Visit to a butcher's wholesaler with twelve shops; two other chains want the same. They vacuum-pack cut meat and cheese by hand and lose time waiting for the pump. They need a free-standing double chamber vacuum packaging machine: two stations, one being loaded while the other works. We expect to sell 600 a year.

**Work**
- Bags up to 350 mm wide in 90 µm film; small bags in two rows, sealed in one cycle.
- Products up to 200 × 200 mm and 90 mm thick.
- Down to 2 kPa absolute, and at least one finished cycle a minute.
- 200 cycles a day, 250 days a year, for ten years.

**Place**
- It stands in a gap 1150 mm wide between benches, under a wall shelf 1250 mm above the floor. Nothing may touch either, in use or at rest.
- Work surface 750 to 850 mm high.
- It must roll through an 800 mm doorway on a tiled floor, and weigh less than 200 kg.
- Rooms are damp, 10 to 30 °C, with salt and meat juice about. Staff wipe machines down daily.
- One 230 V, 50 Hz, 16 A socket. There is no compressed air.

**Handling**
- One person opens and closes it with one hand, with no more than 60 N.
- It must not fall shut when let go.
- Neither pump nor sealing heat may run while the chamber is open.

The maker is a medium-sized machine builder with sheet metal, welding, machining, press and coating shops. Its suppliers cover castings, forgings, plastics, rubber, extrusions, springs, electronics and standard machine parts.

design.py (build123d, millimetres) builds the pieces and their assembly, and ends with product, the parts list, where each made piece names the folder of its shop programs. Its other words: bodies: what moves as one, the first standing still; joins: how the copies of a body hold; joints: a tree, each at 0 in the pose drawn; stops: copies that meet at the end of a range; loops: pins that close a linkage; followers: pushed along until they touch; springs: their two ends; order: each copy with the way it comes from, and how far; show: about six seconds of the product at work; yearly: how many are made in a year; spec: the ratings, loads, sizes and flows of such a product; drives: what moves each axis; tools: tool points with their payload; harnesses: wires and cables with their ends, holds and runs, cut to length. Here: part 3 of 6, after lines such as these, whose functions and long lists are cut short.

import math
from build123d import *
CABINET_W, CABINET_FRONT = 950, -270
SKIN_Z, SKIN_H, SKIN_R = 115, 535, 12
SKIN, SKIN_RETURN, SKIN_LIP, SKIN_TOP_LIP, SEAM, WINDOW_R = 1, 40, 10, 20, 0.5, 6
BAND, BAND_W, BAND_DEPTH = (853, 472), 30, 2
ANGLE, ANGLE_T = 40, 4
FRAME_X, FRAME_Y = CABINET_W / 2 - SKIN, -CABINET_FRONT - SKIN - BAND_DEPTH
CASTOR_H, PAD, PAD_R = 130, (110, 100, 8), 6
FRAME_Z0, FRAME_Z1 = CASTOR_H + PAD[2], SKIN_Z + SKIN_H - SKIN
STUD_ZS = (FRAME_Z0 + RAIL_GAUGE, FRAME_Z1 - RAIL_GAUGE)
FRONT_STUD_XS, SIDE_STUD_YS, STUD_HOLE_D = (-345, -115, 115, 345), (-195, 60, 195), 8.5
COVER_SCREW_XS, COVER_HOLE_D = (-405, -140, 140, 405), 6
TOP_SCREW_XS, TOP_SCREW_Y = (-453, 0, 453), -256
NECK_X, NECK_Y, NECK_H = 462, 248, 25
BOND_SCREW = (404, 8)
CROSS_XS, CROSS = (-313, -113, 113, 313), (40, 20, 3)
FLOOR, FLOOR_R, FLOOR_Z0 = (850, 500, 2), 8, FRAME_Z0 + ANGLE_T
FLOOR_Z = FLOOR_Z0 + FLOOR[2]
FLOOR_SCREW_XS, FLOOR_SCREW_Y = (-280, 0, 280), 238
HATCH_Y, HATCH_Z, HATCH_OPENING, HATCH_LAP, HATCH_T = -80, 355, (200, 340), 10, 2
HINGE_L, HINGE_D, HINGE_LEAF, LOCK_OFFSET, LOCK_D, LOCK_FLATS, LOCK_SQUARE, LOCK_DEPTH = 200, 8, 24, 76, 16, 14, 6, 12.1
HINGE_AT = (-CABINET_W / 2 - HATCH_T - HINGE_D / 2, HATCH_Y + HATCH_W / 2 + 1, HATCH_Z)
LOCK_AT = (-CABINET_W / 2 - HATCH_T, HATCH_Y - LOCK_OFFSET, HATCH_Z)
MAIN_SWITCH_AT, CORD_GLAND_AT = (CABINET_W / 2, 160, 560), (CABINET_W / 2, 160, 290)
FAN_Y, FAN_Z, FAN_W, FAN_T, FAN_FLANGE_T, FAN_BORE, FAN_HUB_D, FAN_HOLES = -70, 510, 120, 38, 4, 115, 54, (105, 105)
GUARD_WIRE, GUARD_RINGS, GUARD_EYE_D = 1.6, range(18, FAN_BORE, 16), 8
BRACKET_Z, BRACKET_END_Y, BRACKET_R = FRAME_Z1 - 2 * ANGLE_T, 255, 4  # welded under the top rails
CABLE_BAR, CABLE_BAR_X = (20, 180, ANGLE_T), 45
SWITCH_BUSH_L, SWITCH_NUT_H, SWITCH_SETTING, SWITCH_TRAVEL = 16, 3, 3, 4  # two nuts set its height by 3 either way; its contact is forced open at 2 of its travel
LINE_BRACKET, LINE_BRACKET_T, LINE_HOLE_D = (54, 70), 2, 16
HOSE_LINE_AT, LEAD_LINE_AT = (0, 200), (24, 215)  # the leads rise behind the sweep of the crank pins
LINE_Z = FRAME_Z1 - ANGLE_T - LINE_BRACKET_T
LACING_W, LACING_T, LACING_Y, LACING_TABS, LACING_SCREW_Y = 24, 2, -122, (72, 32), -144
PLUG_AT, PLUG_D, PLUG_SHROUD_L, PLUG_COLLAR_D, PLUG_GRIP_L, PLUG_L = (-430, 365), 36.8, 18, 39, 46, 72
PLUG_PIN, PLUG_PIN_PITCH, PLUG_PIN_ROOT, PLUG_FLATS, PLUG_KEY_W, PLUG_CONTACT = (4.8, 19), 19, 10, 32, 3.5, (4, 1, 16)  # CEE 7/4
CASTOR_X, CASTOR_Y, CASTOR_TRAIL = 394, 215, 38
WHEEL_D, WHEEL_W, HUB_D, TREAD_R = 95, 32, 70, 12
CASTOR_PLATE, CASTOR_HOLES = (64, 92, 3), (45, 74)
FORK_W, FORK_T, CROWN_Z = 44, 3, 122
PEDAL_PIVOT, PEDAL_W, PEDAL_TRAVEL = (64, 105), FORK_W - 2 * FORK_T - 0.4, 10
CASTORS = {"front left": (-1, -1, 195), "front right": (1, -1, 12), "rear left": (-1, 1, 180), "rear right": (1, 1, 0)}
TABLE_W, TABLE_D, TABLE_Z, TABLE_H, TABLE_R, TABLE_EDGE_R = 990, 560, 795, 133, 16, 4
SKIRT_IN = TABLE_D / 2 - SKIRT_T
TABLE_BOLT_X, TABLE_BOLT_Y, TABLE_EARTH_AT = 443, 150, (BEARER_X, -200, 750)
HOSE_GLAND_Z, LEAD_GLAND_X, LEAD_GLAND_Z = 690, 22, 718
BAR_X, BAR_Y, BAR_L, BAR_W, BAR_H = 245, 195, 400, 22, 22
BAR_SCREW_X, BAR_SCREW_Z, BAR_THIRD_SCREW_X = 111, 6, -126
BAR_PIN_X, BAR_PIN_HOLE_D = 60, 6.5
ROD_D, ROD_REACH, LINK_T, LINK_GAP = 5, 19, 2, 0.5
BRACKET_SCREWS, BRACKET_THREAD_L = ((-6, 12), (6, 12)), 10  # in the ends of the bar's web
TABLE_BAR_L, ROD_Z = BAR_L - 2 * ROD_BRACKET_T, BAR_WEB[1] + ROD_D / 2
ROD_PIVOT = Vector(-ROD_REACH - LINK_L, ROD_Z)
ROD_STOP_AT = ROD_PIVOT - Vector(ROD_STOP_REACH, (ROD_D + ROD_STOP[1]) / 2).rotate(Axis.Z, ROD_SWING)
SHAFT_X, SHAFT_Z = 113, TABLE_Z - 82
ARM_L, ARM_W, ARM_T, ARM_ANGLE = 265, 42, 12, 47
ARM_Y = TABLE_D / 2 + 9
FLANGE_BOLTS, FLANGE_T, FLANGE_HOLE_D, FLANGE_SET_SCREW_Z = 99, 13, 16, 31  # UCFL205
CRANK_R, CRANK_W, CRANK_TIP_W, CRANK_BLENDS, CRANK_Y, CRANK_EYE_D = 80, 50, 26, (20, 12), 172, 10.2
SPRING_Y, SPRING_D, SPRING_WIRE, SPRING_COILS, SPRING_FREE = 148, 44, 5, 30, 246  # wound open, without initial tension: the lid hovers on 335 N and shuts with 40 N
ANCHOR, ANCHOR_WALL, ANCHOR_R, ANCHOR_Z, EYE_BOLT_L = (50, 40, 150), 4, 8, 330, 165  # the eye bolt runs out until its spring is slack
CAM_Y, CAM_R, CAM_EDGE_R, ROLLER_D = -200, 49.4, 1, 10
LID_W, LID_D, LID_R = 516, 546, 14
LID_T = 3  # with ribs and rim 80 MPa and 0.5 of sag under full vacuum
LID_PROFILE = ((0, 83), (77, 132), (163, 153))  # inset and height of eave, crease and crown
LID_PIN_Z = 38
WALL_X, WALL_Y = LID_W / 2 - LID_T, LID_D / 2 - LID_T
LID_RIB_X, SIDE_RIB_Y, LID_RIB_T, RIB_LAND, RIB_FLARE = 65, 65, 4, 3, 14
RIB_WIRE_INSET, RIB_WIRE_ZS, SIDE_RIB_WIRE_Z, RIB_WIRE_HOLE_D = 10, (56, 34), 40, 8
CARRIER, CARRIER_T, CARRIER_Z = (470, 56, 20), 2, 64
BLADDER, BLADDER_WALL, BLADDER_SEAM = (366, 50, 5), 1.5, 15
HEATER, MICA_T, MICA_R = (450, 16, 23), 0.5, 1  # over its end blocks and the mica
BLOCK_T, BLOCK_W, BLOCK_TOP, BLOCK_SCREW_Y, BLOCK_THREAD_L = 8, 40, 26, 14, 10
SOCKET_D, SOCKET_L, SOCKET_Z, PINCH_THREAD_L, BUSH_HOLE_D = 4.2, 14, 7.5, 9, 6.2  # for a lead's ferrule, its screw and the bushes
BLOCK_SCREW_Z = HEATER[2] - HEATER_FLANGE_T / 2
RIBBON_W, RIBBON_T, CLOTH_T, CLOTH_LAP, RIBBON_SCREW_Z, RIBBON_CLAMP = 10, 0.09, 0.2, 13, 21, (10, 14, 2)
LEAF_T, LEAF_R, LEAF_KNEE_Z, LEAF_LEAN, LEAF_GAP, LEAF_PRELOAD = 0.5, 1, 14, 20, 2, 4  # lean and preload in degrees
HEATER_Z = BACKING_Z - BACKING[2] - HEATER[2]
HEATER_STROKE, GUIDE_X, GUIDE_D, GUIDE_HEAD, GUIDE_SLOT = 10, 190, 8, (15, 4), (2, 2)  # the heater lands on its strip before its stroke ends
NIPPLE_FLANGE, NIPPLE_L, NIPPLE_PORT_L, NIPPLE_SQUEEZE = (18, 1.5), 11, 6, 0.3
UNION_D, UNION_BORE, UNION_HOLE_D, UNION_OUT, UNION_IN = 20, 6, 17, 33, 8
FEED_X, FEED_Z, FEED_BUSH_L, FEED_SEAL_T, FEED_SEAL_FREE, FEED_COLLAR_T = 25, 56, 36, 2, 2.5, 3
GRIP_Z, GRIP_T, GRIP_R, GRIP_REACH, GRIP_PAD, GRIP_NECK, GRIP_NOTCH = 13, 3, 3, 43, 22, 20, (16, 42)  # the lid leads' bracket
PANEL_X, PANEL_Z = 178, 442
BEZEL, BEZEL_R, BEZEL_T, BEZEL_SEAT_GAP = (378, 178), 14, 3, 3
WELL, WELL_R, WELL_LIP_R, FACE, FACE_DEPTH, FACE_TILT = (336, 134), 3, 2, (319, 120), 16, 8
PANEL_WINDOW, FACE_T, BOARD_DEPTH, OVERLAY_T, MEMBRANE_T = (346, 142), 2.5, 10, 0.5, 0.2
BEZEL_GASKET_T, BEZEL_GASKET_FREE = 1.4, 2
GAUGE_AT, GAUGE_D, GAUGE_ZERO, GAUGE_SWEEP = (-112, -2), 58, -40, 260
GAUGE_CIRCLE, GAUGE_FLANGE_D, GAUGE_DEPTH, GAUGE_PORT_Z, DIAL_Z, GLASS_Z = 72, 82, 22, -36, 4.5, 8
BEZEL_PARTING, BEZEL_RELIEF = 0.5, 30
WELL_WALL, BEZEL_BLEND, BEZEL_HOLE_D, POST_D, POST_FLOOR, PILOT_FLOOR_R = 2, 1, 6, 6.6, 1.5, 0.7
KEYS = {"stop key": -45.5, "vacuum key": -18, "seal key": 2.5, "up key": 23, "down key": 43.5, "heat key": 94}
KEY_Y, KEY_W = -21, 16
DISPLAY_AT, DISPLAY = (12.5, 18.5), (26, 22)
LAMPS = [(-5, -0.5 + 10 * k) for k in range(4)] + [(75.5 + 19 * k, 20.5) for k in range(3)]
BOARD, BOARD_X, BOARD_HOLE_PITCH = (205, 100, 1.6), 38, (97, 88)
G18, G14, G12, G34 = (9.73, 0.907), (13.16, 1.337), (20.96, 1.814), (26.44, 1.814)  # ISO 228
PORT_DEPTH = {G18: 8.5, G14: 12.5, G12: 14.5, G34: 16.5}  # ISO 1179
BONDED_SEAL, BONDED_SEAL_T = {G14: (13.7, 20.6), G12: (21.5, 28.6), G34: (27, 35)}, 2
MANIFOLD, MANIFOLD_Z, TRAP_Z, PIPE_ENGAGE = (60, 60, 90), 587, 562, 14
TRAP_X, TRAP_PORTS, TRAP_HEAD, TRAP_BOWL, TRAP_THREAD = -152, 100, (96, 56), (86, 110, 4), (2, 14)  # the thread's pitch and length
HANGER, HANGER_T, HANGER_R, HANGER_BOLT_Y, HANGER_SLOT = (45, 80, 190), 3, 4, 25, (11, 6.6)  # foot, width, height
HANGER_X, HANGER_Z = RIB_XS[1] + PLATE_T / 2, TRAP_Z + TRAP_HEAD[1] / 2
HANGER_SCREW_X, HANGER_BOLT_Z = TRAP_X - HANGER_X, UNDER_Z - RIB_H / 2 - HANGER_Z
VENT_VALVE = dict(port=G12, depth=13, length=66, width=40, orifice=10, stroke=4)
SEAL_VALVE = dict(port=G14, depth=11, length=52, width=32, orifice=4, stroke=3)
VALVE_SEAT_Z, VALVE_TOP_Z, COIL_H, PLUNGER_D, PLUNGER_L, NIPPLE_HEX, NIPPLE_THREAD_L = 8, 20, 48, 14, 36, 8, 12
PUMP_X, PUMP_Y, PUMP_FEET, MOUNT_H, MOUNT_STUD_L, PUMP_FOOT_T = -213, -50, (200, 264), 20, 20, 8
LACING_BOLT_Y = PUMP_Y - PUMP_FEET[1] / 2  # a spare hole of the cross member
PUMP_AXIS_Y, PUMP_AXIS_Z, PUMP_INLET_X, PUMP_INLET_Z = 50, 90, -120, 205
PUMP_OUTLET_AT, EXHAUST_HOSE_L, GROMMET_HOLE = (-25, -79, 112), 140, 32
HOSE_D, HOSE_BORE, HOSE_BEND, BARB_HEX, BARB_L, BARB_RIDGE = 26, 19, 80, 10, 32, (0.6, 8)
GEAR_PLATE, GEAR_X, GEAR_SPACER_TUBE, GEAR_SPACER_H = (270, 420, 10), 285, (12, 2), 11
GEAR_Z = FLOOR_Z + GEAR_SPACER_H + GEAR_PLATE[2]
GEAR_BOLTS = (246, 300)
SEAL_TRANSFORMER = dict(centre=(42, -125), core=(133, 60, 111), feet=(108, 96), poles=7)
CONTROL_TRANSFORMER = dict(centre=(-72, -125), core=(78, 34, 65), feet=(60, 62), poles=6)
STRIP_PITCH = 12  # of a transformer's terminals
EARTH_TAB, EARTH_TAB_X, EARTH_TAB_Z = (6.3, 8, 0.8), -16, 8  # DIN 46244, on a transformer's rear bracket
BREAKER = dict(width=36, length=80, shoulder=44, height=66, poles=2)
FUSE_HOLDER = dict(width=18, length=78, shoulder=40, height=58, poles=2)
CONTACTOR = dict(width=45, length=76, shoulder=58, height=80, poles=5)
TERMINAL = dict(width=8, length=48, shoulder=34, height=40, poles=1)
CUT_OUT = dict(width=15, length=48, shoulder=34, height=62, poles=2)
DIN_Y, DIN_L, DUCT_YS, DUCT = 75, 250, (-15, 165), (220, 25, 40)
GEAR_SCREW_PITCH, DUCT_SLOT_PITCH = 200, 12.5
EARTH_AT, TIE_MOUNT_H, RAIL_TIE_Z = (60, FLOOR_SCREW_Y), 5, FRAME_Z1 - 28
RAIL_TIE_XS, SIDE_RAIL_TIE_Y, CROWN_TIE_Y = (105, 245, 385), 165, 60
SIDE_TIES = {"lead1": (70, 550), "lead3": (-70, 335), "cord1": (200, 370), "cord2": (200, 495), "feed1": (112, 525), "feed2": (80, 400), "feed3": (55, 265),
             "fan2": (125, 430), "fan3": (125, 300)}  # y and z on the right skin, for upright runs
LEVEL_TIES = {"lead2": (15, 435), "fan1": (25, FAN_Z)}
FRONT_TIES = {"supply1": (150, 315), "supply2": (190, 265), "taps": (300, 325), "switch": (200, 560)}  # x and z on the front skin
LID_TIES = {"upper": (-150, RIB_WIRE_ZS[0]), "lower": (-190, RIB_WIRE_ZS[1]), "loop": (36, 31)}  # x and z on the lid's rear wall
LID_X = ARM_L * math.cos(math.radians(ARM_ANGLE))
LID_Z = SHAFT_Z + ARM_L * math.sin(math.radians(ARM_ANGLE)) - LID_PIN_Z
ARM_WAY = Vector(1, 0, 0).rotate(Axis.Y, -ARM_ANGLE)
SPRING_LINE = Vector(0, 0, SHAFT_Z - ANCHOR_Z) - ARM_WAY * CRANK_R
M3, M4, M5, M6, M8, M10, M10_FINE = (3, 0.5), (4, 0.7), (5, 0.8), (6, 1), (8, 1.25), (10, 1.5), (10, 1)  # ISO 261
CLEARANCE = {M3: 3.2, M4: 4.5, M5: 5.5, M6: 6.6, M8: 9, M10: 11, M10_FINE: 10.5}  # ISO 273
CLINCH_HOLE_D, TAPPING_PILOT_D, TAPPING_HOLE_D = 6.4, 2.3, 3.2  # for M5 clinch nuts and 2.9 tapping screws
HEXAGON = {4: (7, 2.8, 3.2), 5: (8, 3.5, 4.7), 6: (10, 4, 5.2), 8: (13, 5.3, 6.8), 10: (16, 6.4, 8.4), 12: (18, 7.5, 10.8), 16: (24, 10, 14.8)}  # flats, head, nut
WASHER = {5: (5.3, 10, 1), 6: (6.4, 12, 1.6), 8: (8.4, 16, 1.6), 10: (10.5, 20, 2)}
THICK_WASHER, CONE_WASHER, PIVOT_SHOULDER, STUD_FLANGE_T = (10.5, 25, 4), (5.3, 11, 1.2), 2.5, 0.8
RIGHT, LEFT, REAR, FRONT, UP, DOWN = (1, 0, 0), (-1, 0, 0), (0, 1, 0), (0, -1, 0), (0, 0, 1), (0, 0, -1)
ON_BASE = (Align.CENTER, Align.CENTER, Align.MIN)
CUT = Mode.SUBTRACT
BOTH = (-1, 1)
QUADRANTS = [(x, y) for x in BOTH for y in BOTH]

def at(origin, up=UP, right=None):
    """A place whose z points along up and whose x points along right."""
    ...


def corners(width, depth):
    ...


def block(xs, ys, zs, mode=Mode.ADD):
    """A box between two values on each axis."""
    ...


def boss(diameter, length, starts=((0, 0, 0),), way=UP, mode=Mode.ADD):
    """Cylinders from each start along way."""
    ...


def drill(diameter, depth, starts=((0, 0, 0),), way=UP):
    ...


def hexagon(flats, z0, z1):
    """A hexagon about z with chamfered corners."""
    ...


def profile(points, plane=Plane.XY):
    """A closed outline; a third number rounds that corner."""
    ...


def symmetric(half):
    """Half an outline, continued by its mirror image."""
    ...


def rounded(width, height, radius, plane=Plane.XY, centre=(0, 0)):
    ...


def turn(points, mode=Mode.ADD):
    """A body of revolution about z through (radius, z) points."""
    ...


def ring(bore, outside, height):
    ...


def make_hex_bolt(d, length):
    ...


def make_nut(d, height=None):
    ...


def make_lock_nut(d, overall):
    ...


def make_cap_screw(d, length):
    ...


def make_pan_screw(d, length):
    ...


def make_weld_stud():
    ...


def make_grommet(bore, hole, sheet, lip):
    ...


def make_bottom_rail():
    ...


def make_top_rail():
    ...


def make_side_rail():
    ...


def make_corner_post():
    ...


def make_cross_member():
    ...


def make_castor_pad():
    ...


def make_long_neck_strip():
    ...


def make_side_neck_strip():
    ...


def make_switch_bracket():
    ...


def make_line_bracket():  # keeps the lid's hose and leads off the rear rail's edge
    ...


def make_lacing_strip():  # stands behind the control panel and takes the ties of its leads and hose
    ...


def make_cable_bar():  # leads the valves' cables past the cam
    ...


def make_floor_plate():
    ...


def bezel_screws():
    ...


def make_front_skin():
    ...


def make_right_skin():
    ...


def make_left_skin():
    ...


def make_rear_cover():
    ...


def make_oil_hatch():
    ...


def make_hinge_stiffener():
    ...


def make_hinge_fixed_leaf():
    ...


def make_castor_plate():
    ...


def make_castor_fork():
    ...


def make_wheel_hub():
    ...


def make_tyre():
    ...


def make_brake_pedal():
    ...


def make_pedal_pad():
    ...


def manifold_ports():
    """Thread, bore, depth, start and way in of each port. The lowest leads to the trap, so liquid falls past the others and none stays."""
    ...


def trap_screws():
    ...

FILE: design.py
def make_exhaust_hose():  # leads vapour and oil mist out under the cabinet
    return ring(HOSE_BORE, HOSE_D, EXHAUST_HOSE_L)


def make_hose_clip():
    with BuildPart() as part:
        Cylinder(HOSE_D / 2 + 0.7, 9)
        boss(8, 20, [(-10, HOSE_D / 2 + 4, 0)], RIGHT)
        Hole(HOSE_D / 2)
    return part.part


def make_valve_body(port, depth, length, width, orifice, stroke):
    """The port at -x leads under the seat, the one at +x into the room above it."""
    with BuildPart() as part:
        with BuildSketch(Plane.YZ):
            RegularPolygon(port[0] / 2 + 4, 6, major_radius=False)
        extrude(amount=length / 2, both=True)
        extrude(rounded(width, width, 5, Plane.XY.offset(-10)), VALVE_TOP_Z + 10)
        for side in BOTH:
            drill(port[0], depth, [(side * length / 2, 0, 0)], (-side, 0, 0))
        drill(orifice + 1, length / 2, way=LEFT)
        drill(orifice, VALVE_TOP_Z, [(0, 0, -orifice / 2)])
        drill(width - 8, VALVE_TOP_Z, [(0, 0, VALVE_SEAT_Z)])
        block((PLUNGER_D / 2 + 1, length / 2 - depth - 1), (-orifice / 2, orifice / 2), (-4, VALVE_SEAT_Z + 1), CUT)
        drill(orifice + 1, length / 2, [(PLUNGER_D / 2 + 2, 0, 0)], RIGHT)
    return part.part


def make_valve_coil(width, stroke, vented=False, **_):
    with BuildPart() as part:
        extrude(rounded(width, width, 8), COIL_H)
        hexagon(17, COIL_H, COIL_H + 6)
        block((-12, 12), (0, -width / 2 - 10), (16, 40))  # terminal housing
        drill(PLUNGER_D + 0.1, VALVE_SEAT_Z + PLUNGER_L + stroke - VALVE_TOP_Z)
        if vented:
            Hole(2)  # third way, to the atmosphere
    return part.part


def make_valve_plunger():
    with BuildPart() as part:
        boss(PLUNGER_D, PLUNGER_L)
        chamfer(part.edges().filter_by(GeomType.CIRCLE), 0.5)
    return part.part


def make_silencer():
    with BuildPart() as part:
        turn([(0, -10), (G12[0] / 2, -10), (G12[0] / 2, 8), (9, 40, 3), (0, 40)])
        hexagon(24, 0, 7)
        drill(13, 46, [(0, 0, -10)])
        for way in (RIGHT, LEFT, REAR, FRONT):
            drill(3.5, 12, [(0, 0, z) for z in (14, 20, 26, 32)], way)
    return part.part


def make_pump():
    """Oil-sealed rotary vane pump: pump body, oil separator and flange motor on two feet."""
    y, z = PUMP_AXIS_Y, PUMP_AXIS_Z
    with BuildPart() as part:
        for diameter, x0, x1 in ((104, -188, -170), (130, -170, -70), (160, -70, -48), (136, -48, 135), (158, 135, 205)):
            boss(diameter, x1 - x0, [(x0, y, z)], RIGHT)
        fillet(part.edges().sort_by(Axis.X)[-1], 16)
        with BuildSketch(Plane.YZ.offset(-40)):  # motor fins
            with Locations((y, z)):
                with PolarLocations(72, 28):
                    Rectangle(12, 3)
        extrude(amount=170)
        extrude(rounded(90, 80, 8, Plane.XY.offset(z + 55), (45, y)), 60)  # terminal box
        boss(40, 95, [(0, y + 58, z + 82)], RIGHT)  # run capacitor
        extrude(rounded(90, 180, 14, Plane.YZ.offset(-190), (-72, 112)), 130)  # oil separator
        extrude(rounded(76, 84, 14, Plane.YZ.offset(-60), (-79, 160)), 70)
        block((-160, -80), (-30, y), (60, 140))
        for x in range(-175, -70, 18):
            block((x, x + 5), (-121, -110), (45, 115))
        boss(56, PUMP_INLET_Z - z, [(PUMP_INLET_X, y, z)])  # inlet with check valve
        for side in BOTH:
            x = side * PUMP_FEET[0] / 2
            extrude(rounded(36, PUMP_FEET[1] + 30, 8, centre=(x, 0)), PUMP_FOOT_T)
            block((x - 15, x + 15), (y - 40, y + 40), (0, 42))
        boss(66, 12, [(-190, -72, 158)], LEFT)  # exhaust filter cover
        boss(36, 8, [PUMP_OUTLET_AT])
        boss(36, 8, [(-190, -85, 70)], LEFT)  # sight glass
        boss(24, 14, [(-190, -48, 108)], LEFT)  # filler plug
        boss(18, 10, [(-190, -48, 38)], LEFT)  # drain plug
        boss(10, 5, [(-188, y + a, z + b) for a, b in corners(60, 60)], LEFT)
        boss(20, 14, [(90, y, z + 97)], RIGHT)  # cable gland
        drill(26, 2, [(-198, -85, 70)], RIGHT)
        drill(CLEARANCE[M8], PUMP_FOOT_T, corners(*PUMP_FEET))
        drill(G34[0], PORT_DEPTH[G34], [(PUMP_INLET_X, y, PUMP_INLET_Z)], DOWN)  # G3/4
        drill(18, PUMP_INLET_Z - z, [(PUMP_INLET_X, y, z)])
        for diameter, x0, x1 in ((20.1, -180, 150), (71, -25, 105), (136, 150, 202)):
            drill(diameter, x1 - x0, [(x0, y, z)], RIGHT)
        drill(92, 80.2, [(-160.1, y, z - 6.9)], RIGHT)  # eccentric bore
        drill(18, 110, [(PUMP_INLET_X, y, z + 20)], FRONT)
        extrude(rounded(78, 168, 8, Plane.YZ.offset(-184), (-72, 112)), 118, mode=CUT)
        drill(54, 74, [(-70, -79, 160)], RIGHT)  # room of the mist filter
        drill(G34[0], PORT_DEPTH[G34], [PUMP_OUTLET_AT])  # G3/4
        drill(18, 40, [PUMP_OUTLET_AT])
        with BuildSketch(Plane.YZ.offset(200)):  # fan grille
            with Locations((y, z)):
                with GridLocations(46, 11, 2, 8):
                    Rectangle(40, 6)
        extrude(amount=5, mode=CUT)
    return part.part


def make_pump_rotor():
    with BuildPart() as part:
        for diameter, z0, z1 in ((20, -178, 185), (78, -160, -80), (70, -20, 100), (124, 156, 159)):
            boss(diameter, z1 - z0, [(0, 0, z0)])
        with BuildSketch(Plane.XY.offset(159)):  # fan blades
            with PolarLocations(35, 8):
                Rectangle(52, 2.5)
        extrude(amount=24)
    return part.part


def make_pump_mount():
    with BuildPart() as part:
        boss(30, MOUNT_H)
        boss(M8[0], MOUNT_H + 2 * MOUNT_STUD_L, [(0, 0, -MOUNT_STUD_L)])
    return part.part


# ================================================================ control panel
FACE_PLACE = Pos(0, -1.5, -FACE_DEPTH) * Rot(-FACE_TILT, 0, 0)  # the sloping face, from the back of the bezel's flange


def board_holes():
    return [(BOARD_X + place.position.X, place.position.Y) for place in GridLocations(*BOARD_HOLE_PITCH, 3, 2).local_locations]


def gauge_holes(centre=(0, 0)):
    return [tuple(Vector(centre) + place.position)[:2] for place in PolarLocations(GAUGE_CIRCLE / 2, 3, 90).local_locations]


def face_windows():
    """Openings for gauge, display, lamps and keys."""
    with BuildSketch() as windows:
        with Locations(GAUGE_AT):
            Circle(GAUGE_D / 2 + 0.3)
        with Locations(DISPLAY_AT):
            RectangleRounded(DISPLAY[0] + 0.6, DISPLAY[1] + 0.6, 3)
        with Locations(*LAMPS):
            Circle(1.8)
        with Locations(*((x, KEY_Y) for x in KEYS.values())):
            RectangleRounded(KEY_W + 0.8, KEY_W + 0.8, 2.4)
    return windows.sketch


def bezel_well():
    """The recess between the flange's front and the sloping face."""
    with BuildPart() as part:
        loft([rounded(*WELL, WELL_R, Plane(FACE_PLACE.inverse()).offset(BEZEL_T)), rounded(*FACE, WELL_R)], ruled=True)
        fillet(part.faces().sort_by(Axis.Z)[0].edges(), BEZEL_BLEND)
    return part.part


def make_bezel():
    flange = Plane(FACE_PLACE.inverse())
    posts = board_holes() + gauge_holes(GAUGE_AT)
    with BuildPart() as part:
        outline = rounded(*BEZEL, BEZEL_R, flange.offset(BEZEL_PARTING))
        extrude(outline, BEZEL_T - BEZEL_PARTING, taper=FACE_TILT + 1.5)
        extrude(outline, -BEZEL_PARTING, taper=BEZEL_RELIEF)
        fillet(part.faces().filter_by(flange).sort_by(Axis.Z)[-1].edges(), BEZEL_BLEND)
        loft([rounded(*(s + 2 * WELL_WALL for s in size), WELL_R + WELL_WALL, plane) for size, plane in ((WELL, flange), (FACE, Plane.XY.offset(-FACE_T)))], ruled=True)
        fillet(part.faces().filter_by(flange).sort_by(Axis.Z)[0].inner_wires()[0].edges(), BEZEL_BLEND)
        fillet(part.faces().sort_by(Axis.Z)[0].edges(), WELL_WALL + BEZEL_BLEND)
        add(bezel_well(), mode=CUT)
        fillet(part.faces().filter_by(flange).sort_by(Axis.Z)[-1].inner_wires()[0].edges(), WELL_LIP_R)
        with BuildSketch(Plane.XY.offset(-FACE_T)):
            with Locations(*posts):
                Circle(POST_D / 2)
        extrude(amount=FACE_T - BOARD_DEPTH, taper=1)
        fillet(part.edges(Select.LAST).filter_by(GeomType.CIRCLE).group_by(Axis.Z)[-1], BEZEL_BLEND)
        drill(TAPPING_PILOT_D, BOARD_DEPTH - POST_FLOOR, [(x, y, -BOARD_DEPTH) for x, y in posts])
        fillet(part.edges(Select.LAST).filter_by(GeomType.CIRCLE).group_by(Axis.Z)[-1], PILOT_FLOOR_R)
        extrude(face_windows(), -FACE_T, mode=CUT)
        drill(BEZEL_HOLE_D, 3 * BEZEL_T, [flange.from_local_coords((x, y, BEZEL_T / 2)) - (0, 0, 1.5 * BEZEL_T) for x, y in bezel_screws()])
    return part.part


def face_outline():
    return rounded(*(s - 2 * BEZEL_BLEND for s in FACE), WELL_R - BEZEL_BLEND)


def make_overlay():
    with BuildPart() as part:
        extrude(face_outline(), OVERLAY_T)
        extrude(face_windows(), OVERLAY_T, mode=CUT)
    return part.part


def make_membrane():  # one unbroken film over keys, lamps, display and gauge
    with BuildPart() as part:
        extrude(face_outline(), MEMBRANE_T)
    return part.part


def make_bezel_gasket():  # closed-cell
    with BuildPart() as part:
        extrude(rounded(*(s - 2 * BEZEL_BLEND for s in BEZEL), BEZEL_R - BEZEL_BLEND), BEZEL_GASKET_FREE)
        extrude(rounded(*PANEL_WINDOW, WINDOW_R), BEZEL_GASKET_FREE, mode=CUT)
        drill(CLEARANCE[M5], BEZEL_GASKET_FREE, bezel_screws())
    return part.part


def make_control_board():
    with BuildPart() as part:
        extrude(rounded(*BOARD[:2], 3, centre=(BOARD_X, 0)), BOARD[2])
        drill(TAPPING_HOLE_D, BOARD[2], board_holes())
    return part.part


def make_display():
    with BuildPart() as part:
        extrude(rounded(*DISPLAY, 2.7), BOARD_DEPTH)
        with BuildSketch(Plane.XY.offset(BOARD_DEPTH)):  # two digits of seven segments
            with GridLocations(12, 0, 2, 1):
                with GridLocations(0, 6.4, 1, 3):
                    Rectangle(4.6, 1.2)
                with GridLocations(6.4, 6.4, 2, 2):
                    Rectangle(1.2, 5)
        extrude(amount=-0.4, mode=CUT)
    return part.part


def make_lamp():
    with BuildPart() as part:
        turn([(0, 0), (2.2, 0), (2.2, 6), (1.5, 6), (1.5, BOARD_DEPTH, 1.4), (0, BOARD_DEPTH)])
    return part.part


def make_key_switch():
    with BuildPart() as part:
        Box(12, 12, 4, align=ON_BASE)
        drill(7, 3, [(0, 0, 1)])
    return part.part


def make_key_cap():
    with BuildPart() as part:
        extrude(rounded(KEY_W, KEY_W, 2, Plane.XY.offset(6)), BOARD_DEPTH + OVERLAY_T - 6.1)
        chamfer(part.edges().group_by(Axis.Z)[-1], 0.6)
        boss(6.9, 5, [(0, 0, 1.3)])
    return part.part


def make_gauge_case():
    """The flange's front face is at z = 0."""
    radius, flange = GAUGE_D / 2, GAUGE_FLANGE_D / 2
    with BuildPart() as part:
        turn([(0, -GAUGE_DEPTH), (radius, -GAUGE_DEPTH, 3), (radius, -BOARD[2]), (flange, -BOARD[2]), (flange, 0), (radius, 0), (radius, BOARD_DEPTH, 1),
              (radius - 3, BOARD_DEPTH), (radius - 3, DIAL_Z), (0, DIAL_Z)])
        with Locations((0, 0, GLASS_Z)):
            add(make_gauge_window(), mode=CUT)
        hexagon(14, GAUGE_PORT_Z, -GAUGE_DEPTH)
        drill(G18[0], PORT_DEPTH[G18], [(0, 0, GAUGE_PORT_Z)])
        drill(TAPPING_HOLE_D, BOARD[2], gauge_holes(), DOWN)
        drill(2.05, DIAL_Z)
        with BuildSketch(Plane.XY.offset(DIAL_Z)):  # 0 to -100 kPa
            with PolarLocations(radius - 7, 21, GAUGE_ZERO, GAUGE_SWEEP, endpoint=True):
                Rectangle(3, 0.5)
            with PolarLocations(radius - 8, 6, GAUGE_ZERO, GAUGE_SWEEP, endpoint=True):
                Rectangle(5, 0.9)
        extrude(amount=-0.3, mode=CUT)
    return part.part


def make_gauge_hand():
    with BuildPart() as part:
        boss(2, DIAL_Z + 2)
        boss(5, 1.2, [(0, 0, DIAL_Z + 1.2)])
        extrude(profile([(-13, -1.4), (21, -0.3), (21, 0.3), (-13, 1.4)], Plane.XY.offset(DIAL_Z + 1.5)), 0.5)
    return part.part


def make_gauge_window():
    with BuildPart() as part:
        boss(GAUGE_D - 4, 1.5)
    return part.part


# ================================================================ switchgear
def pole_xs(poles, pitch):
    return [(k - (poles - 1) / 2) * pitch for k in range(poles)]


def transformer_feet(centre, feet, **_):
    return [(centre[0] + x, centre[1] + y) for x, y in corners(*feet)]


def gear_screws():
    return [(s * GEAR_SCREW_PITCH / 2, y) for y in (DIN_Y, *DUCT_YS) for s in BOTH]


def make_gear_plate():
    with BuildPart() as part:
        extrude(rounded(*GEAR_PLATE[:2], 6), -GEAR_PLATE[2])
        drill(CLEARANCE[M6], GEAR_PLATE[2], corners(*GEAR_BOLTS), DOWN)
        drill(M5[0], GEAR_PLATE[2], transformer_feet(**SEAL_TRANSFORMER) + transformer_feet(**CONTROL_TRANSFORMER) + gear_screws(), DOWN)
    return part.part


def make_gear_spacer():
    diameter, wall = GEAR_SPACER_TUBE
    return ring(diameter - 2 * wall, diameter, GEAR_SPACER_H)


def make_transformer_core(core, feet, poles, **_):
    """EI laminations between two foot brackets, with the terminal strip on top."""
    width, stack, height = core
    limb = width / 6
    with BuildPart() as part:
        block((-width / 2, width / 2), (-stack / 2, stack / 2), (2, height + 2))
        for side in BOTH:
            block((side * limb, side * 2 * limb), (-stack, stack), (limb + 2, height + 2 - limb), CUT)
            block((-width / 2, width / 2), (side * stack / 2, side * (feet[1] / 2 + 8)), (0, 2))
            block((-width / 2, width / 2), (side * stack / 2, side * (stack / 2 + 2)), (0, limb))
        with Locations((EARTH_TAB_X, (stack + EARTH_TAB[1]) / 2 + 2, EARTH_TAB_Z)):
            Box(*EARTH_TAB)
        block((-poles * STRIP_PITCH / 2, poles * STRIP_PITCH / 2), (-10, 10), (height + 2, height + 18))
        drill(5, 3, [(x, y, height + 18) for x in pole_xs(poles, STRIP_PITCH) for y in (-5, 5)], DOWN)
        drill(CLEARANCE[M5], 2, corners(*feet))
    return part.part


def make_transformer_coil(core, **_):
    width, stack, height = core
    limb = width / 6
    with BuildPart() as part:
        extrude(rounded(4 * limb - 2, stack + 2 * limb - 2, limb - 2, Plane.XY.offset(limb + 2)), height - 2 * limb)
        block((-limb, limb), (-stack / 2, stack / 2), (0, height), CUT)
    return part.part


def make_din_rail():  # EN 60715, 35 x 7.5
    half = [(12.5, 1), (12.5, 7.5), (17.5, 7.5), (17.5, 6.5), (13.5, 6.5), (13.5, 0)]
    with BuildPart() as part:
        extrude(profile(symmetric(half), Plane.YZ), DIN_L / 2, both=True)
        drill(CLEARANCE[M5], 1, [(s * GEAR_SCREW_PITCH / 2, 0) for s in BOTH])
    return part.part


def make_duct():
    length, width, height = DUCT
    side = width / 2
    half = [(side, 0), (side, height - 3), (side + 0.6, height - 3), (side, height), (side - 1.5, height), (side - 1.5, 2)]
    with BuildPart() as part:
        extrude(profile(symmetric(half), Plane.YZ), length / 2, both=True)
        with BuildSketch(Plane.XY.offset(10)):
            with GridLocations(DUCT_SLOT_PITCH, 0, 17, 1):
                Rectangle(8, width)
        extrude(amount=height, mode=CUT)
        drill(CLEARANCE[M5], 2, [(s * GEAR_SCREW_PITCH / 2, 0) for s in BOTH])
    return part.part


def make_duct_cover():
    side = DUCT[1] / 2
    half = [(side + 0.6, 0), (side + 0.6, -3), (side, -3), (side + 0.6, -5), (side + 1.8, -5), (side + 1.8, 1.2)]
    with BuildPart() as part:
        extrude(profile(symmetric(half), Plane.YZ), DUCT[0] / 2, both=True)
    return part.part

def rail_device(width, length, shoulder, height, poles):
    """A housing that clips on the 35 mm rail, whose top is at z = 0; each pole has a terminal at both ends."""
    half = [(17.5, 0), (17.5, -1), (16.8, -1), (18.5, -4), (length / 2, -4), (length / 2, shoulder), (length / 2 - 14, shoulder), (length / 2 - 14, height)]
    with BuildPart() as part:
        extrude(profile(symmetric(half), Plane.YZ), width / 2, both=True)
        drill(min(6, width / poles - 2), 4, [(x, s * (length / 2 - 7), shoulder) for x in pole_xs(poles, width / poles) for s in BOTH], DOWN)
    return part.part


def make_breaker():
    with BuildPart() as part:
        add(rail_device(**BREAKER))
        block((-15, 15), (2, 9), (66, 76))
    return part.part


def make_heater_cut_out():
    with BuildPart() as part:
        add(rail_device(**CUT_OUT))
        boss(6, 6, [(0, 0, CUT_OUT["height"])])  # reset button
    return part.part


def make_fuse_holder():
    return rail_device(**FUSE_HOLDER)


def make_contactor():
    with BuildPart() as part:
        add(rail_device(**CONTACTOR))
        block((-8, 8), (-4, 4), (80, 83))
    return part.part


def make_terminal():
    return rail_device(**TERMINAL)


def make_end_stop():
    return rail_device(8, 44, 22, 28, 1)


def make_tie_mount():
    with BuildPart() as part:
        extrude(rounded(19, 19, 2), 2)
        Box(9, 9, TIE_MOUNT_H, align=ON_BASE)
        block((-2.5, 2.5), (-5, 5), (2, 3.6), CUT)
    return part.part


def make_fan_frame():  # blows the cabinet's warm air out past its struts
    with BuildPart() as part:
        for z in (0, FAN_T - FAN_FLANGE_T):
            extrude(rounded(FAN_W, FAN_W, 6, Plane.XY.offset(z)), FAN_FLANGE_T)
        boss(FAN_W - 1, FAN_T)
        drill(FAN_BORE, FAN_T)
        boss(FAN_HUB_D, 8)
        boss(FAN_HUB_D - 10, FAN_T - 6)  # motor
        with PolarLocations(FAN_BORE / 3, 4, 45):
            Box(FAN_BORE / 2, 5, 4, align=ON_BASE)
        drill(4.4, FAN_T, corners(*FAN_HOLES))
    return part.part


def make_fan_guard():  # on the side that faces the oil hatch
    reach = math.hypot(*FAN_HOLES) / 2
    with BuildPart() as part:
        with Locations((0, 0, GUARD_WIRE / 2)), PolarLocations(0, 2, 45, 180):
            Box(2 * reach, GUARD_WIRE, GUARD_WIRE)
        with Locations((0, 0, 1.3 * GUARD_WIRE)):
            for diameter in GUARD_RINGS:
                Torus(diameter / 2, GUARD_WIRE / 2)
        boss(GUARD_EYE_D, GUARD_WIRE, corners(*FAN_HOLES))
        drill(4.4, GUARD_WIRE, corners(*FAN_HOLES))
    return part.part


def make_fan_impeller():
    with BuildPart() as part:
        with Locations((0, 0, 23)), PolarLocations(FAN_BORE / 3, 5):
            Box(FAN_BORE / 3 + 4, 40, 1.5, rotation=(-35, 0, 0))
        boss(FAN_BORE - 3, FAN_T, mode=Mode.INTERSECT)
        turn([(0, 9), (FAN_HUB_D / 2, 9), (FAN_HUB_D / 2, FAN_T - 1, 1.5), (0, FAN_T - 1)])
        drill(FAN_HUB_D - 9.8, FAN_T - 5.9)
    return part.part


def make_mains_plug():
    """The pins stand on z = 0; the cord leaves at -z."""
    shroud, collar, flat = PLUG_D / 2, PLUG_COLLAR_D / 2, PLUG_FLATS / 2
    width, thickness, length = PLUG_CONTACT
    with BuildPart() as part:
        turn([(0, 0), (shroud, 0, 1), (shroud, -PLUG_SHROUD_L), (collar, -PLUG_SHROUD_L), (collar, -PLUG_SHROUD_L - 4), (13, -PLUG_SHROUD_L - 12, 10),
              (12, -PLUG_GRIP_L, 3), (7.5, -PLUG_GRIP_L), (6.5, -PLUG_L), (0, -PLUG_L)])
        for x, y in QUADRANTS:
            block((x * flat, x * collar), (y * PLUG_KEY_W / 2, y * collar), (-PLUG_SHROUD_L, 0), CUT)
        for side in BOTH:
            block((-width / 2, width / 2), (side * (flat - thickness), side * collar), (-length, 0), CUT)
        drill(PLUG_PIN[0], PLUG_PIN_ROOT, [(s * PLUG_PIN_PITCH / 2, 0) for s in BOTH], DOWN)
    return part.part


def make_plug_pin():
    radius, length = PLUG_PIN[0] / 2, PLUG_PIN[1]
    with BuildPart() as part:
        turn([(0, -PLUG_PIN_ROOT), (radius, -PLUG_PIN_ROOT), (radius, length, 2), (0, length)])
    return part.part


def make_plug_earth_contact():
    with BuildPart() as part:
        Box(*PLUG_CONTACT, align=(Align.CENTER, Align.MAX, Align.MAX))
    return part.part


def make_main_switch_block():
    with BuildPart() as part:
        extrude(rounded(46, 46, 6), -50)
        drill(22, 14, way=DOWN)  # M22 x 1.5
        drill(6, 4, [(x, y, -50) for x, y in corners(24, 30)])
    return part.part


def make_main_switch_plate():
    with BuildPart() as part:
        extrude(rounded(64, 64, 6), 4)
        boss(22, 13, way=DOWN)
        block((-1.5, 1.5), (0, 12.7), (-0.9, 0))  # key against turning
        Hole(4.05)
    return part.part


def make_main_switch_knob():
    with BuildPart() as part:
        boss(8, 18, way=DOWN)
        boss(44, 8)
        extrude(rounded(12, 52, 5), 26, taper=3)
        drill(7, 12, [(-6, 16, 17)], RIGHT)  # for a padlock
    return part.part


# ================================================================ places
CASTOR_PLACES = [Pos(x * CASTOR_X, y * CASTOR_Y) for x, y, _ in CASTORS.values()]
FORKS = [place * Rot(0, 0, angle) for place, (_, _, angle) in zip(CASTOR_PLACES, CASTORS.values())]
WHEELS = [fork * at((CASTOR_TRAIL, 0, WHEEL_D / 2), (0, -x, 0)) for fork, (x, _, _) in zip(FORKS, CASTORS.values())]
PEDALS = [fork * Pos(PEDAL_PIVOT[0], 0, PEDAL_PIVOT[1]) for fork in FORKS]
CASTOR_BOLTS = [place * at((x, y, CASTOR_H - CASTOR_PLATE[2]), DOWN) for place in CASTOR_PLACES for x, y in corners(*CASTOR_HOLES)]
STUDS = [at((s * FRAME_X, y, z), (-s, 0, 0)) for s in BOTH for y in SIDE_STUD_YS for z in STUD_ZS] + [at((x, -FRAME_Y, STUD_ZS[0]), REAR) for x in FRONT_STUD_XS]
LOCK, MAIN_SWITCH, FAN = at(LOCK_AT, LEFT), at(MAIN_SWITCH_AT, RIGHT), at((FRAME_X, FAN_Y, FAN_Z), LEFT)
FAN_FLANGES = [[FAN * at((x, y, z), way) for x, y in corners(*FAN_HOLES)] for z, way in ((0, DOWN), (FAN_T, UP))]
BOND, TABLE_EARTH = at((BOND_SCREW[0], ANGLE_T - NECK_Y, FRAME_Z1 + BOND_SCREW[1]), REAR), at(TABLE_EARTH_AT, LEFT)
CABLE_BAR_PLACE, LACING = Pos(CABLE_BAR_X, CABLE_BAR[1] / 2 - BRACKET_END_Y, BRACKET_Z), Pos(SHAFT_X, LACING_Y, FLOOR_Z)
LINE_GROMMETS = [Pos(x, y, LINE_Z) for x, y in (HOSE_LINE_AT, LEAD_LINE_AT)]
PLUG = at((*PLUG_AT, PLUG_COLLAR_D / 2), LEFT)
TABLE_BOLTS = corners(2 * TABLE_BOLT_X, 2 * TABLE_BOLT_Y)
BAR_SIDES = {"front left": (-1, -1), "rear left": (-1, 1), "rear right": (1, 1), "front right": (1, -1)}
BARS = [at((x * BAR_X, y * BAR_Y, TABLE_Z), UP, (-y, 0, 0)) for x, y in BAR_SIDES.values()]
LINKS = [bar * at((s * (TABLE_BAR_L / 2 - LINK_GAP), ROD_PIVOT.X, ROD_Z), (-s, 0, 0)) for bar in BARS for s in BOTH]
ROD_STOPS = [bar * at((s * BAR_L / 2, ROD_STOP_AT.X, ROD_STOP_AT.Y), (-s, 0, 0)) for bar in BARS for s in BOTH]
BAR_END_SCREWS = [bar * at((s * BAR_L / 2, y, z), (s, 0, 0)) for bar in BARS for s in BOTH for y, z in BRACKET_SCREWS]
BAR_PINS = [bar * Pos(BAR_PIN_X, 0) for bar in BARS]
BAR_SCREWS = [bar * Pos(s * BAR_SCREW_X, 0) for bar in BARS for s in BOTH] + [BARS[3] * Pos(BAR_THIRD_SCREW_X, 0)]
FLANGES = [at((x * SHAFT_X, y * SKIRT_IN, SHAFT_Z), (0, -y, 0), (y, 0, 0)) for x, y in QUADRANTS]
FLANGE_EARS = [flange * Pos(s * FLANGE_BOLTS / 2, 0) for flange in FLANGES for s in BOTH]
ROCKERS = [at((s * SHAFT_X, 0, SHAFT_Z), FRONT, tuple(ARM_WAY)) for s in BOTH]
ARMS = [rocker * Rot(flip, 0, 0) * Pos(0, 0, ARM_Y) for rocker in ROCKERS for flip in (0, 180)]
CRANKS = [rocker * at((0, 0, -CRANK_Y - ARM_T), UP, LEFT) for rocker in ROCKERS]
CRANK_PINS = [crank * Pos(CRANK_R, 0, ARM_T) for crank in CRANKS]
CAM = ROCKERS[1] * at((0, 0, -CAM_Y - ARM_T / 2), UP, LEFT)
SWITCH_SEAT = Pos(SHAFT_X, CAM_Y, BRACKET_Z)
LID_SWITCH = SWITCH_SEAT * Pos(0, 0, -SWITCH_NUT_H - SWITCH_SETTING)
ROLLER = Pos(SHAFT_X, CAM_Y, SHAFT_Z - CAM_R - ROLLER_D / 2)
SPRINGS = [at((s * SHAFT_X, SPRING_Y, ANCHOR_Z), SPRING_LINE, tuple(SPRING_LINE.rotate(Axis.Y, 90))) for s in BOTH]
ANCHORS = [Pos(s * SHAFT_X, SPRING_Y, FLOOR_Z) for s in BOTH]
LID = Pos(LID_X, 0, LID_Z)
LID_CORNERS = [LID * Pos(x * LID_W / 2, y * LID_D / 2) * Rot(0, 0, angle) * Pos(-LID_W / 2, -LID_D / 2) for (x, y), angle in zip(QUADRANTS, (180, 90, 270, 0))]
HEATERS = [LID * Pos(0, s * BAR_Y) for s in BOTH]
LEAVES = [heater * at((s * HEATER[0] / 2, 0, HEATER_Z), UP, (s, 0, 0)) for heater in HEATERS for s in BOTH]
RIB_GROMMETS = [*(LID * at((-LID_RIB_X, WALL_Y - RIB_WIRE_INSET, z), LEFT) for z in RIB_WIRE_ZS),
                *(LID * at((x * (WALL_X - RIB_WIRE_INSET), -y * SIDE_RIB_Y, SIDE_RIB_WIRE_Z), FRONT) for x, y in QUADRANTS)]
HEATER_ENDS = [heater * at((s * (HEATER[0] / 2 + LEAF_T + RIBBON_T), 0, HEATER_Z + RIBBON_SCREW_Z), (s, 0, 0)) for heater in HEATERS for s in BOTH]
RIBBON_SCREWS = [end * Pos(0, 0, RIBBON_CLAMP[2]) for end in HEATER_ENDS]
BLOCK_SCREWS = [leaf * at((0, s * BLOCK_SCREW_Y, BLOCK_SCREW_Z), RIGHT) for leaf in LEAVES for s in BOTH]
SOCKETS = [heater * at((s * (HEATER[0] - BLOCK_T) / 2, side * BLOCK_W / 2, HEATER_Z + SOCKET_Z), UP, (0, side, 0))  # x points along the lead
           for heater, sides in zip(HEATERS, ((1, 1), (1, -1))) for s, side in zip(BOTH, sides)]
GUIDES = [heater * Pos(s * GUIDE_X, 0) for heater in HEATERS for s in BOTH]
NIPPLES = [heater * at((0, 0, CARRIER_Z - CARRIER_T - BLADDER_WALL + NIPPLE_SQUEEZE), UP, REAR) for heater in HEATERS]
BLADDER_ELBOW, BLADDER_TEE = (nipple * Pos(0, 0, NIPPLE_L) for nipple in NIPPLES)
INNER_ELBOW = LID * at((0, WALL_Y - UNION_IN, LID_PIN_Z), FRONT, UP)
OUTER_ELBOW = LID * at((0, LID_D / 2 + UNION_OUT, LID_PIN_Z), REAR, DOWN)
FEEDS = [LID * at((s * FEED_X, LID_D / 2, FEED_Z), REAR) for s in BOTH]
FEED_INSIDE = -LID_T - FEED_SEAL_T - FEED_COLLAR_T
LARGE_GLANDS = [at((0, TABLE_D / 2, HOSE_GLAND_Z), REAR), at(CORD_GLAND_AT, RIGHT)]
LEAD_GLANDS = [at((s * LEAD_GLAND_X, TABLE_D / 2, LEAD_GLAND_Z), REAR) for s in BOTH]
LEAD_BRACKET = LID * Pos(0, LID_D / 2, GRIP_Z)
LID_GLANDS = [LEAD_BRACKET * at((s * FEED_X, GRIP_REACH, 0), DOWN) for s in BOTH]
PORTS = {name: Pos(0, 0, MANIFOLD_Z) * at(start, tuple(-v for v in way)) for name, (*_, start, way) in manifold_ports().items()}
ON_SEAL = Pos(0, 0, BONDED_SEAL_T)
VENT_NIPPLE, SEAL_NIPPLE = PORTS["vent valve"] * ON_SEAL, PORTS["seal valve"] * ON_SEAL
VALVE_GAP = NIPPLE_HEX + 2 * BONDED_SEAL_T
VENT = at((MANIFOLD[0] / 2 + VALVE_GAP + VENT_VALVE["length"] / 2, 0, MANIFOLD_Z))
SEAL = at((0, MANIFOLD[1] / 2 + VALVE_GAP + SEAL_VALVE["length"] / 2, MANIFOLD_Z), UP, REAR)
SEAL_FITTING = SEAL * at((SEAL_VALVE["length"] / 2, 0, 0), RIGHT)
PUMP = Pos(PUMP_X, PUMP_Y, FLOOR_Z + MOUNT_H)
ROTOR = PUMP * at((0, PUMP_AXIS_Y, PUMP_AXIS_Z), RIGHT)
PUMP_INLET = PUMP * Pos(PUMP_INLET_X, PUMP_AXIS_Y, PUMP_INLET_Z)
TRAP = Pos(TRAP_X, 0, TRAP_Z)
TRAP_SCREWS = [TRAP * Pos(x, y, z + HANGER_T) for x, y, z in trap_screws()]
HANGER_BOLTS = [at((HANGER_X + HANGER_T, s * HANGER_BOLT_Y, HANGER_Z + HANGER_BOLT_Z), RIGHT) for s in BOTH]
BARB_PORTS = [PUMP_INLET, TRAP * at((-TRAP_PORTS / 2, 0, 0), LEFT), PUMP * at(PUMP_OUTLET_AT, DOWN)]
BARBS = [port * ON_SEAL for port in BARB_PORTS]
PANEL_SEAT = at((PANEL_X, CABINET_FRONT + BAND_DEPTH, PANEL_Z), FRONT)
PANEL = PANEL_SEAT * Pos(0, 0, BEZEL_GASKET_T)
PANEL_FACE = PANEL * FACE_PLACE
BOARD_TOP = PANEL_FACE * Pos(0, 0, -BOARD_DEPTH)
GAUGE = BOARD_TOP * Pos(*GAUGE_AT)
GAUGE_FITTINGS = [at((0, -MANIFOLD[1] / 2, MANIFOLD_Z), FRONT), GAUGE * at((0, 0, GAUGE_PORT_Z), DOWN)]
GEAR = Pos(GEAR_X, 0, GEAR_Z)
DIN_TOP = GEAR * Pos(0, DIN_Y, 7.5)
TIE_MOUNTS = {  # x runs along the wires
    **{name: ("Lid shell-1", LID * at((x, WALL_Y, z), FRONT)) for name, (x, z) in LID_TIES.items()},
    "wall": ("Lid shell-1", LID * at((-WALL_X, BAR_Y, RIB_WIRE_ZS[1]), RIGHT)),
    **{f"crown{k}": ("Lid shell-1", LID * at((0, -s * CROWN_TIE_Y, LID_PROFILE[-1][1] - LID_T), DOWN, REAR)) for k, s in enumerate(BOTH, 1)},
    **{f"rail{k}": ("Top rail-2", at((x, FRAME_Y - ANGLE_T, RAIL_TIE_Z), FRONT)) for k, x in enumerate(RAIL_TIE_XS, 1)},
    "rail4": ("Side rail-4", at((FRAME_X - ANGLE_T, SIDE_RAIL_TIE_Y, RAIL_TIE_Z), LEFT)),
    **{name: ("Right skin-1", at((FRAME_X, y, z), LEFT, UP)) for name, (y, z) in SIDE_TIES.items()},
    **{name: ("Right skin-1", at((FRAME_X, y, z), LEFT)) for name, (y, z) in LEVEL_TIES.items()},
    **{name: ("Front skin-1", at((x, CABINET_FRONT + SKIN, z), REAR, UP)) for name, (x, z) in FRONT_TIES.items()},
    "floor1": ("Floor plate-1", Pos(100, 100, FLOOR_Z)),
    "floor2": ("Floor plate-1", at((135, 200, FLOOR_Z), UP, REAR)),
    "floor3": ("Floor plate-1", at((132, -65, FLOOR_Z), UP, REAR)),
    "plate": ("Gear plate-1", GEAR * Pos(124, DUCT_YS[1] + 3)),
    "manifold": ("Manifold-1", at((MANIFOLD[0] / 2, 0, MANIFOLD_Z + 29), RIGHT, FRONT)),
    "bond": ("Gear plate-1", GEAR * at((122, -90, 0), UP, REAR)),
}
RING_T = 1  # a ring terminal under a nut or screw

if __name__ == "__main__":
    m4_screws = {length: make_pan_screw(4, length) for length in (6, 8, 12, 20)}
    m5_screws = {length: make_pan_screw(5, length) for length in (8, 10, 12)}
    nuts = {d: make_nut(d) for d in (4, 6, 8, 10)}
    thin_nuts = {d: make_nut(d, d / 2) for d in (10, 12, 16)}
    washers = {d: ring(*WASHER[d]) for d in (6, 8)}
    clamp_screw, lock_nut, tapping_screw = make_cap_screw(6, 35), make_lock_nut(10, 11.4), make_pan_screw(2.9, 9.5)

    def placed(piece, places):
        return [place * piece for place in places]

    assembly = Compound(children=[
        *placed(make_bottom_rail(), (at((0, s * FRAME_Y, FRAME_Z0), UP, (-s, 0, 0)) for s in BOTH)),  # Bottom rail
        *placed(make_top_rail(), (at((0, s * FRAME_Y, FRAME_Z1), DOWN, (s, 0, 0)) for s in BOTH)),  # Top rail
        *placed(make_side_rail(), (at((s * FRAME_X, 0, z), (0, 0, up), (0, s * up, 0)) for z, up in ((FRAME_Z0, 1), (FRAME_Z1, -1)) for s in BOTH)),  # Side rail
        *placed(make_corner_post(), (at((x * (FRAME_X - ANGLE_T), y * (FRAME_Y - ANGLE_T), (FRAME_Z0 + FRAME_Z1) / 2), (-x, 0, 0), (0, 0, -x * y)) for x, y in QUADRANTS)),  # Corner post
        *placed(make_cross_member(), (at((x, 0, FLOOR_Z0), DOWN, REAR) for x in CROSS_XS)),  # Cross member
        *placed(make_castor_pad(), (place * Pos(0, 0, CASTOR_H) for place in CASTOR_PLACES)),  # Castor pad
        *placed(make_long_neck_strip(), (at((0, s * NECK_Y, FRAME_Z1), UP, (-s, 0, 0)) for s in BOTH)),  # Long neck strip
        *placed(make_side_neck_strip(), (Pos(s * (NECK_X - ANGLE_T / 2), 0, FRAME_Z1) for s in BOTH)),  # Side neck strip
        BOND * at((0, 0, -ANGLE_T), DOWN) * m4_screws[12],  # Bonding screw-1
        BOND * Pos(0, 0, RING_T) * nuts[4],  # Bonding nut-1
        CABLE_BAR_PLACE * make_cable_bar(),  # Cable bar-1
        SWITCH_SEAT * make_switch_bracket(),  # Switch bracket-1
        Pos(0, 0, LINE_Z) * make_line_bracket(),  # Line bracket-1
        *placed(make_grommet(10, LINE_HOLE_D, LINE_BRACKET_T, 2), LINE_GROMMETS),  # Line grommet
        LACING * make_lacing_strip(),  # Lacing strip-1
        at((SHAFT_X, LACING_SCREW_Y, BRACKET_Z - LACING_T), DOWN) * m5_screws[8],  # Lacing screw-1
        Pos(SHAFT_X, LACING_BOLT_Y, FLOOR_Z + LACING_T) * make_hex_bolt(8, 20),  # Lacing bolt-1
        at((SHAFT_X, LACING_BOLT_Y, FLOOR_Z0 - CROSS[2]), DOWN) * nuts[8],  # Lacing nut-1
        Pos(0, 0, FLOOR_Z0) * make_floor_plate(),  # Floor plate-1
        *placed(m5_screws[8], (Pos(x, s * FLOOR_SCREW_Y, FLOOR_Z) for x in FLOOR_SCREW_XS for s in BOTH)),  # Floor screw
        at((*EARTH_AT, FRAME_Z0), DOWN) * make_hex_bolt(6, 20),  # Earth stud-1
        *placed(nuts[6], (*(Pos(*EARTH_AT, FLOOR_Z + z) for z in (0, HEXAGON[6][2] + RING_T)), TABLE_EARTH * Pos(0, 0, STUD_FLANGE_T + RING_T))),  # Earth nut

        *placed(make_castor_plate(), CASTOR_PLACES),  # Castor plate
        *placed(make_castor_fork(), FORKS),  # Castor fork
        *placed(make_wheel_hub(), WHEELS),  # Wheel hub
        *placed(make_tyre(), WHEELS),  # Tyre
        *placed(make_brake_pedal(), PEDALS),  # Brake pedal
        *placed(make_pedal_pad(), PEDALS),  # Pedal pad
        *placed(make_hex_bolt(10, 55), (wheel * at((0, 0, -FORK_W / 2), DOWN) for wheel in WHEELS)),  # Axle bolt
        *placed(lock_nut, (wheel * Pos(0, 0, FORK_W / 2) for wheel in WHEELS)),  # Axle nut
        *placed(washers[8], CASTOR_BOLTS),  # Castor washer
        *placed(make_hex_bolt(8, 12), (place * Pos(0, 0, WASHER[8][2]) for place in CASTOR_BOLTS)),  # Castor bolt

        FAN * make_fan_frame(),  # Fan-1
        FAN * make_fan_impeller(),  # Fan impeller-1
        FAN * Pos(0, 0, FAN_T) * make_fan_guard(),  # Fan guard-1
        *placed(m4_screws[12], (face * Pos(0, 0, t) for faces, t in zip(FAN_FLANGES, (SKIN, GUARD_WIRE)) for face in faces)),  # Fan screw
        *placed(make_lock_nut(4, 5), (face * at((0, 0, -FAN_FLANGE_T), DOWN) for faces in FAN_FLANGES for face in faces)),  # Fan nut
        *placed(make_tie_mount(), (place for _, place in TIE_MOUNTS.values())),  # Tie mount
        Pos(0, CABINET_FRONT, SKIN_Z) * make_front_skin(),  # Front skin-1
        at((-CABINET_W / 2, 0, SKIN_Z), UP, FRONT) * make_left_skin(),  # Left skin-1
        at((CABINET_W / 2, 0, SKIN_Z), UP, REAR) * make_right_skin(),  # Right skin-1
        at((0, FRAME_Y + SKIN, SKIN_Z), UP, LEFT) * make_rear_cover(),  # Rear cover-1
        *placed(make_weld_stud(), (*STUDS, TABLE_EARTH)),  # Weld stud
        *placed(washers[6], (stud * Pos(0, 0, ANGLE_T) for stud in STUDS)),  # Skin washer
        *placed(nuts[6], (stud * Pos(0, 0, ANGLE_T + WASHER[6][2]) for stud in STUDS)),  # Skin nut
        *placed(m5_screws[8], (Pos(x, TOP_SCREW_Y, SKIN_Z + SKIN_H) for x in TOP_SCREW_XS)),  # Skin screw
        *placed(m5_screws[8], (at((x, FRAME_Y + SKIN, z), REAR) for x in COVER_SCREW_XS for z in STUD_ZS)),  # Cover screw
        at((-CABINET_W / 2, HATCH_Y, HATCH_Z), LEFT) * make_oil_hatch(),  # Oil hatch-1
        at((-FRAME_X, HINGE_AT[1] + HINGE_LEAF, (FRAME_Z0 + FRAME_Z1) / 2), RIGHT, FRONT) * make_hinge_stiffener(),  # Hinge stiffener-1
        Pos(HINGE_AT) * make_hinge_fixed_leaf(),  # Hinge fixed leaf-1
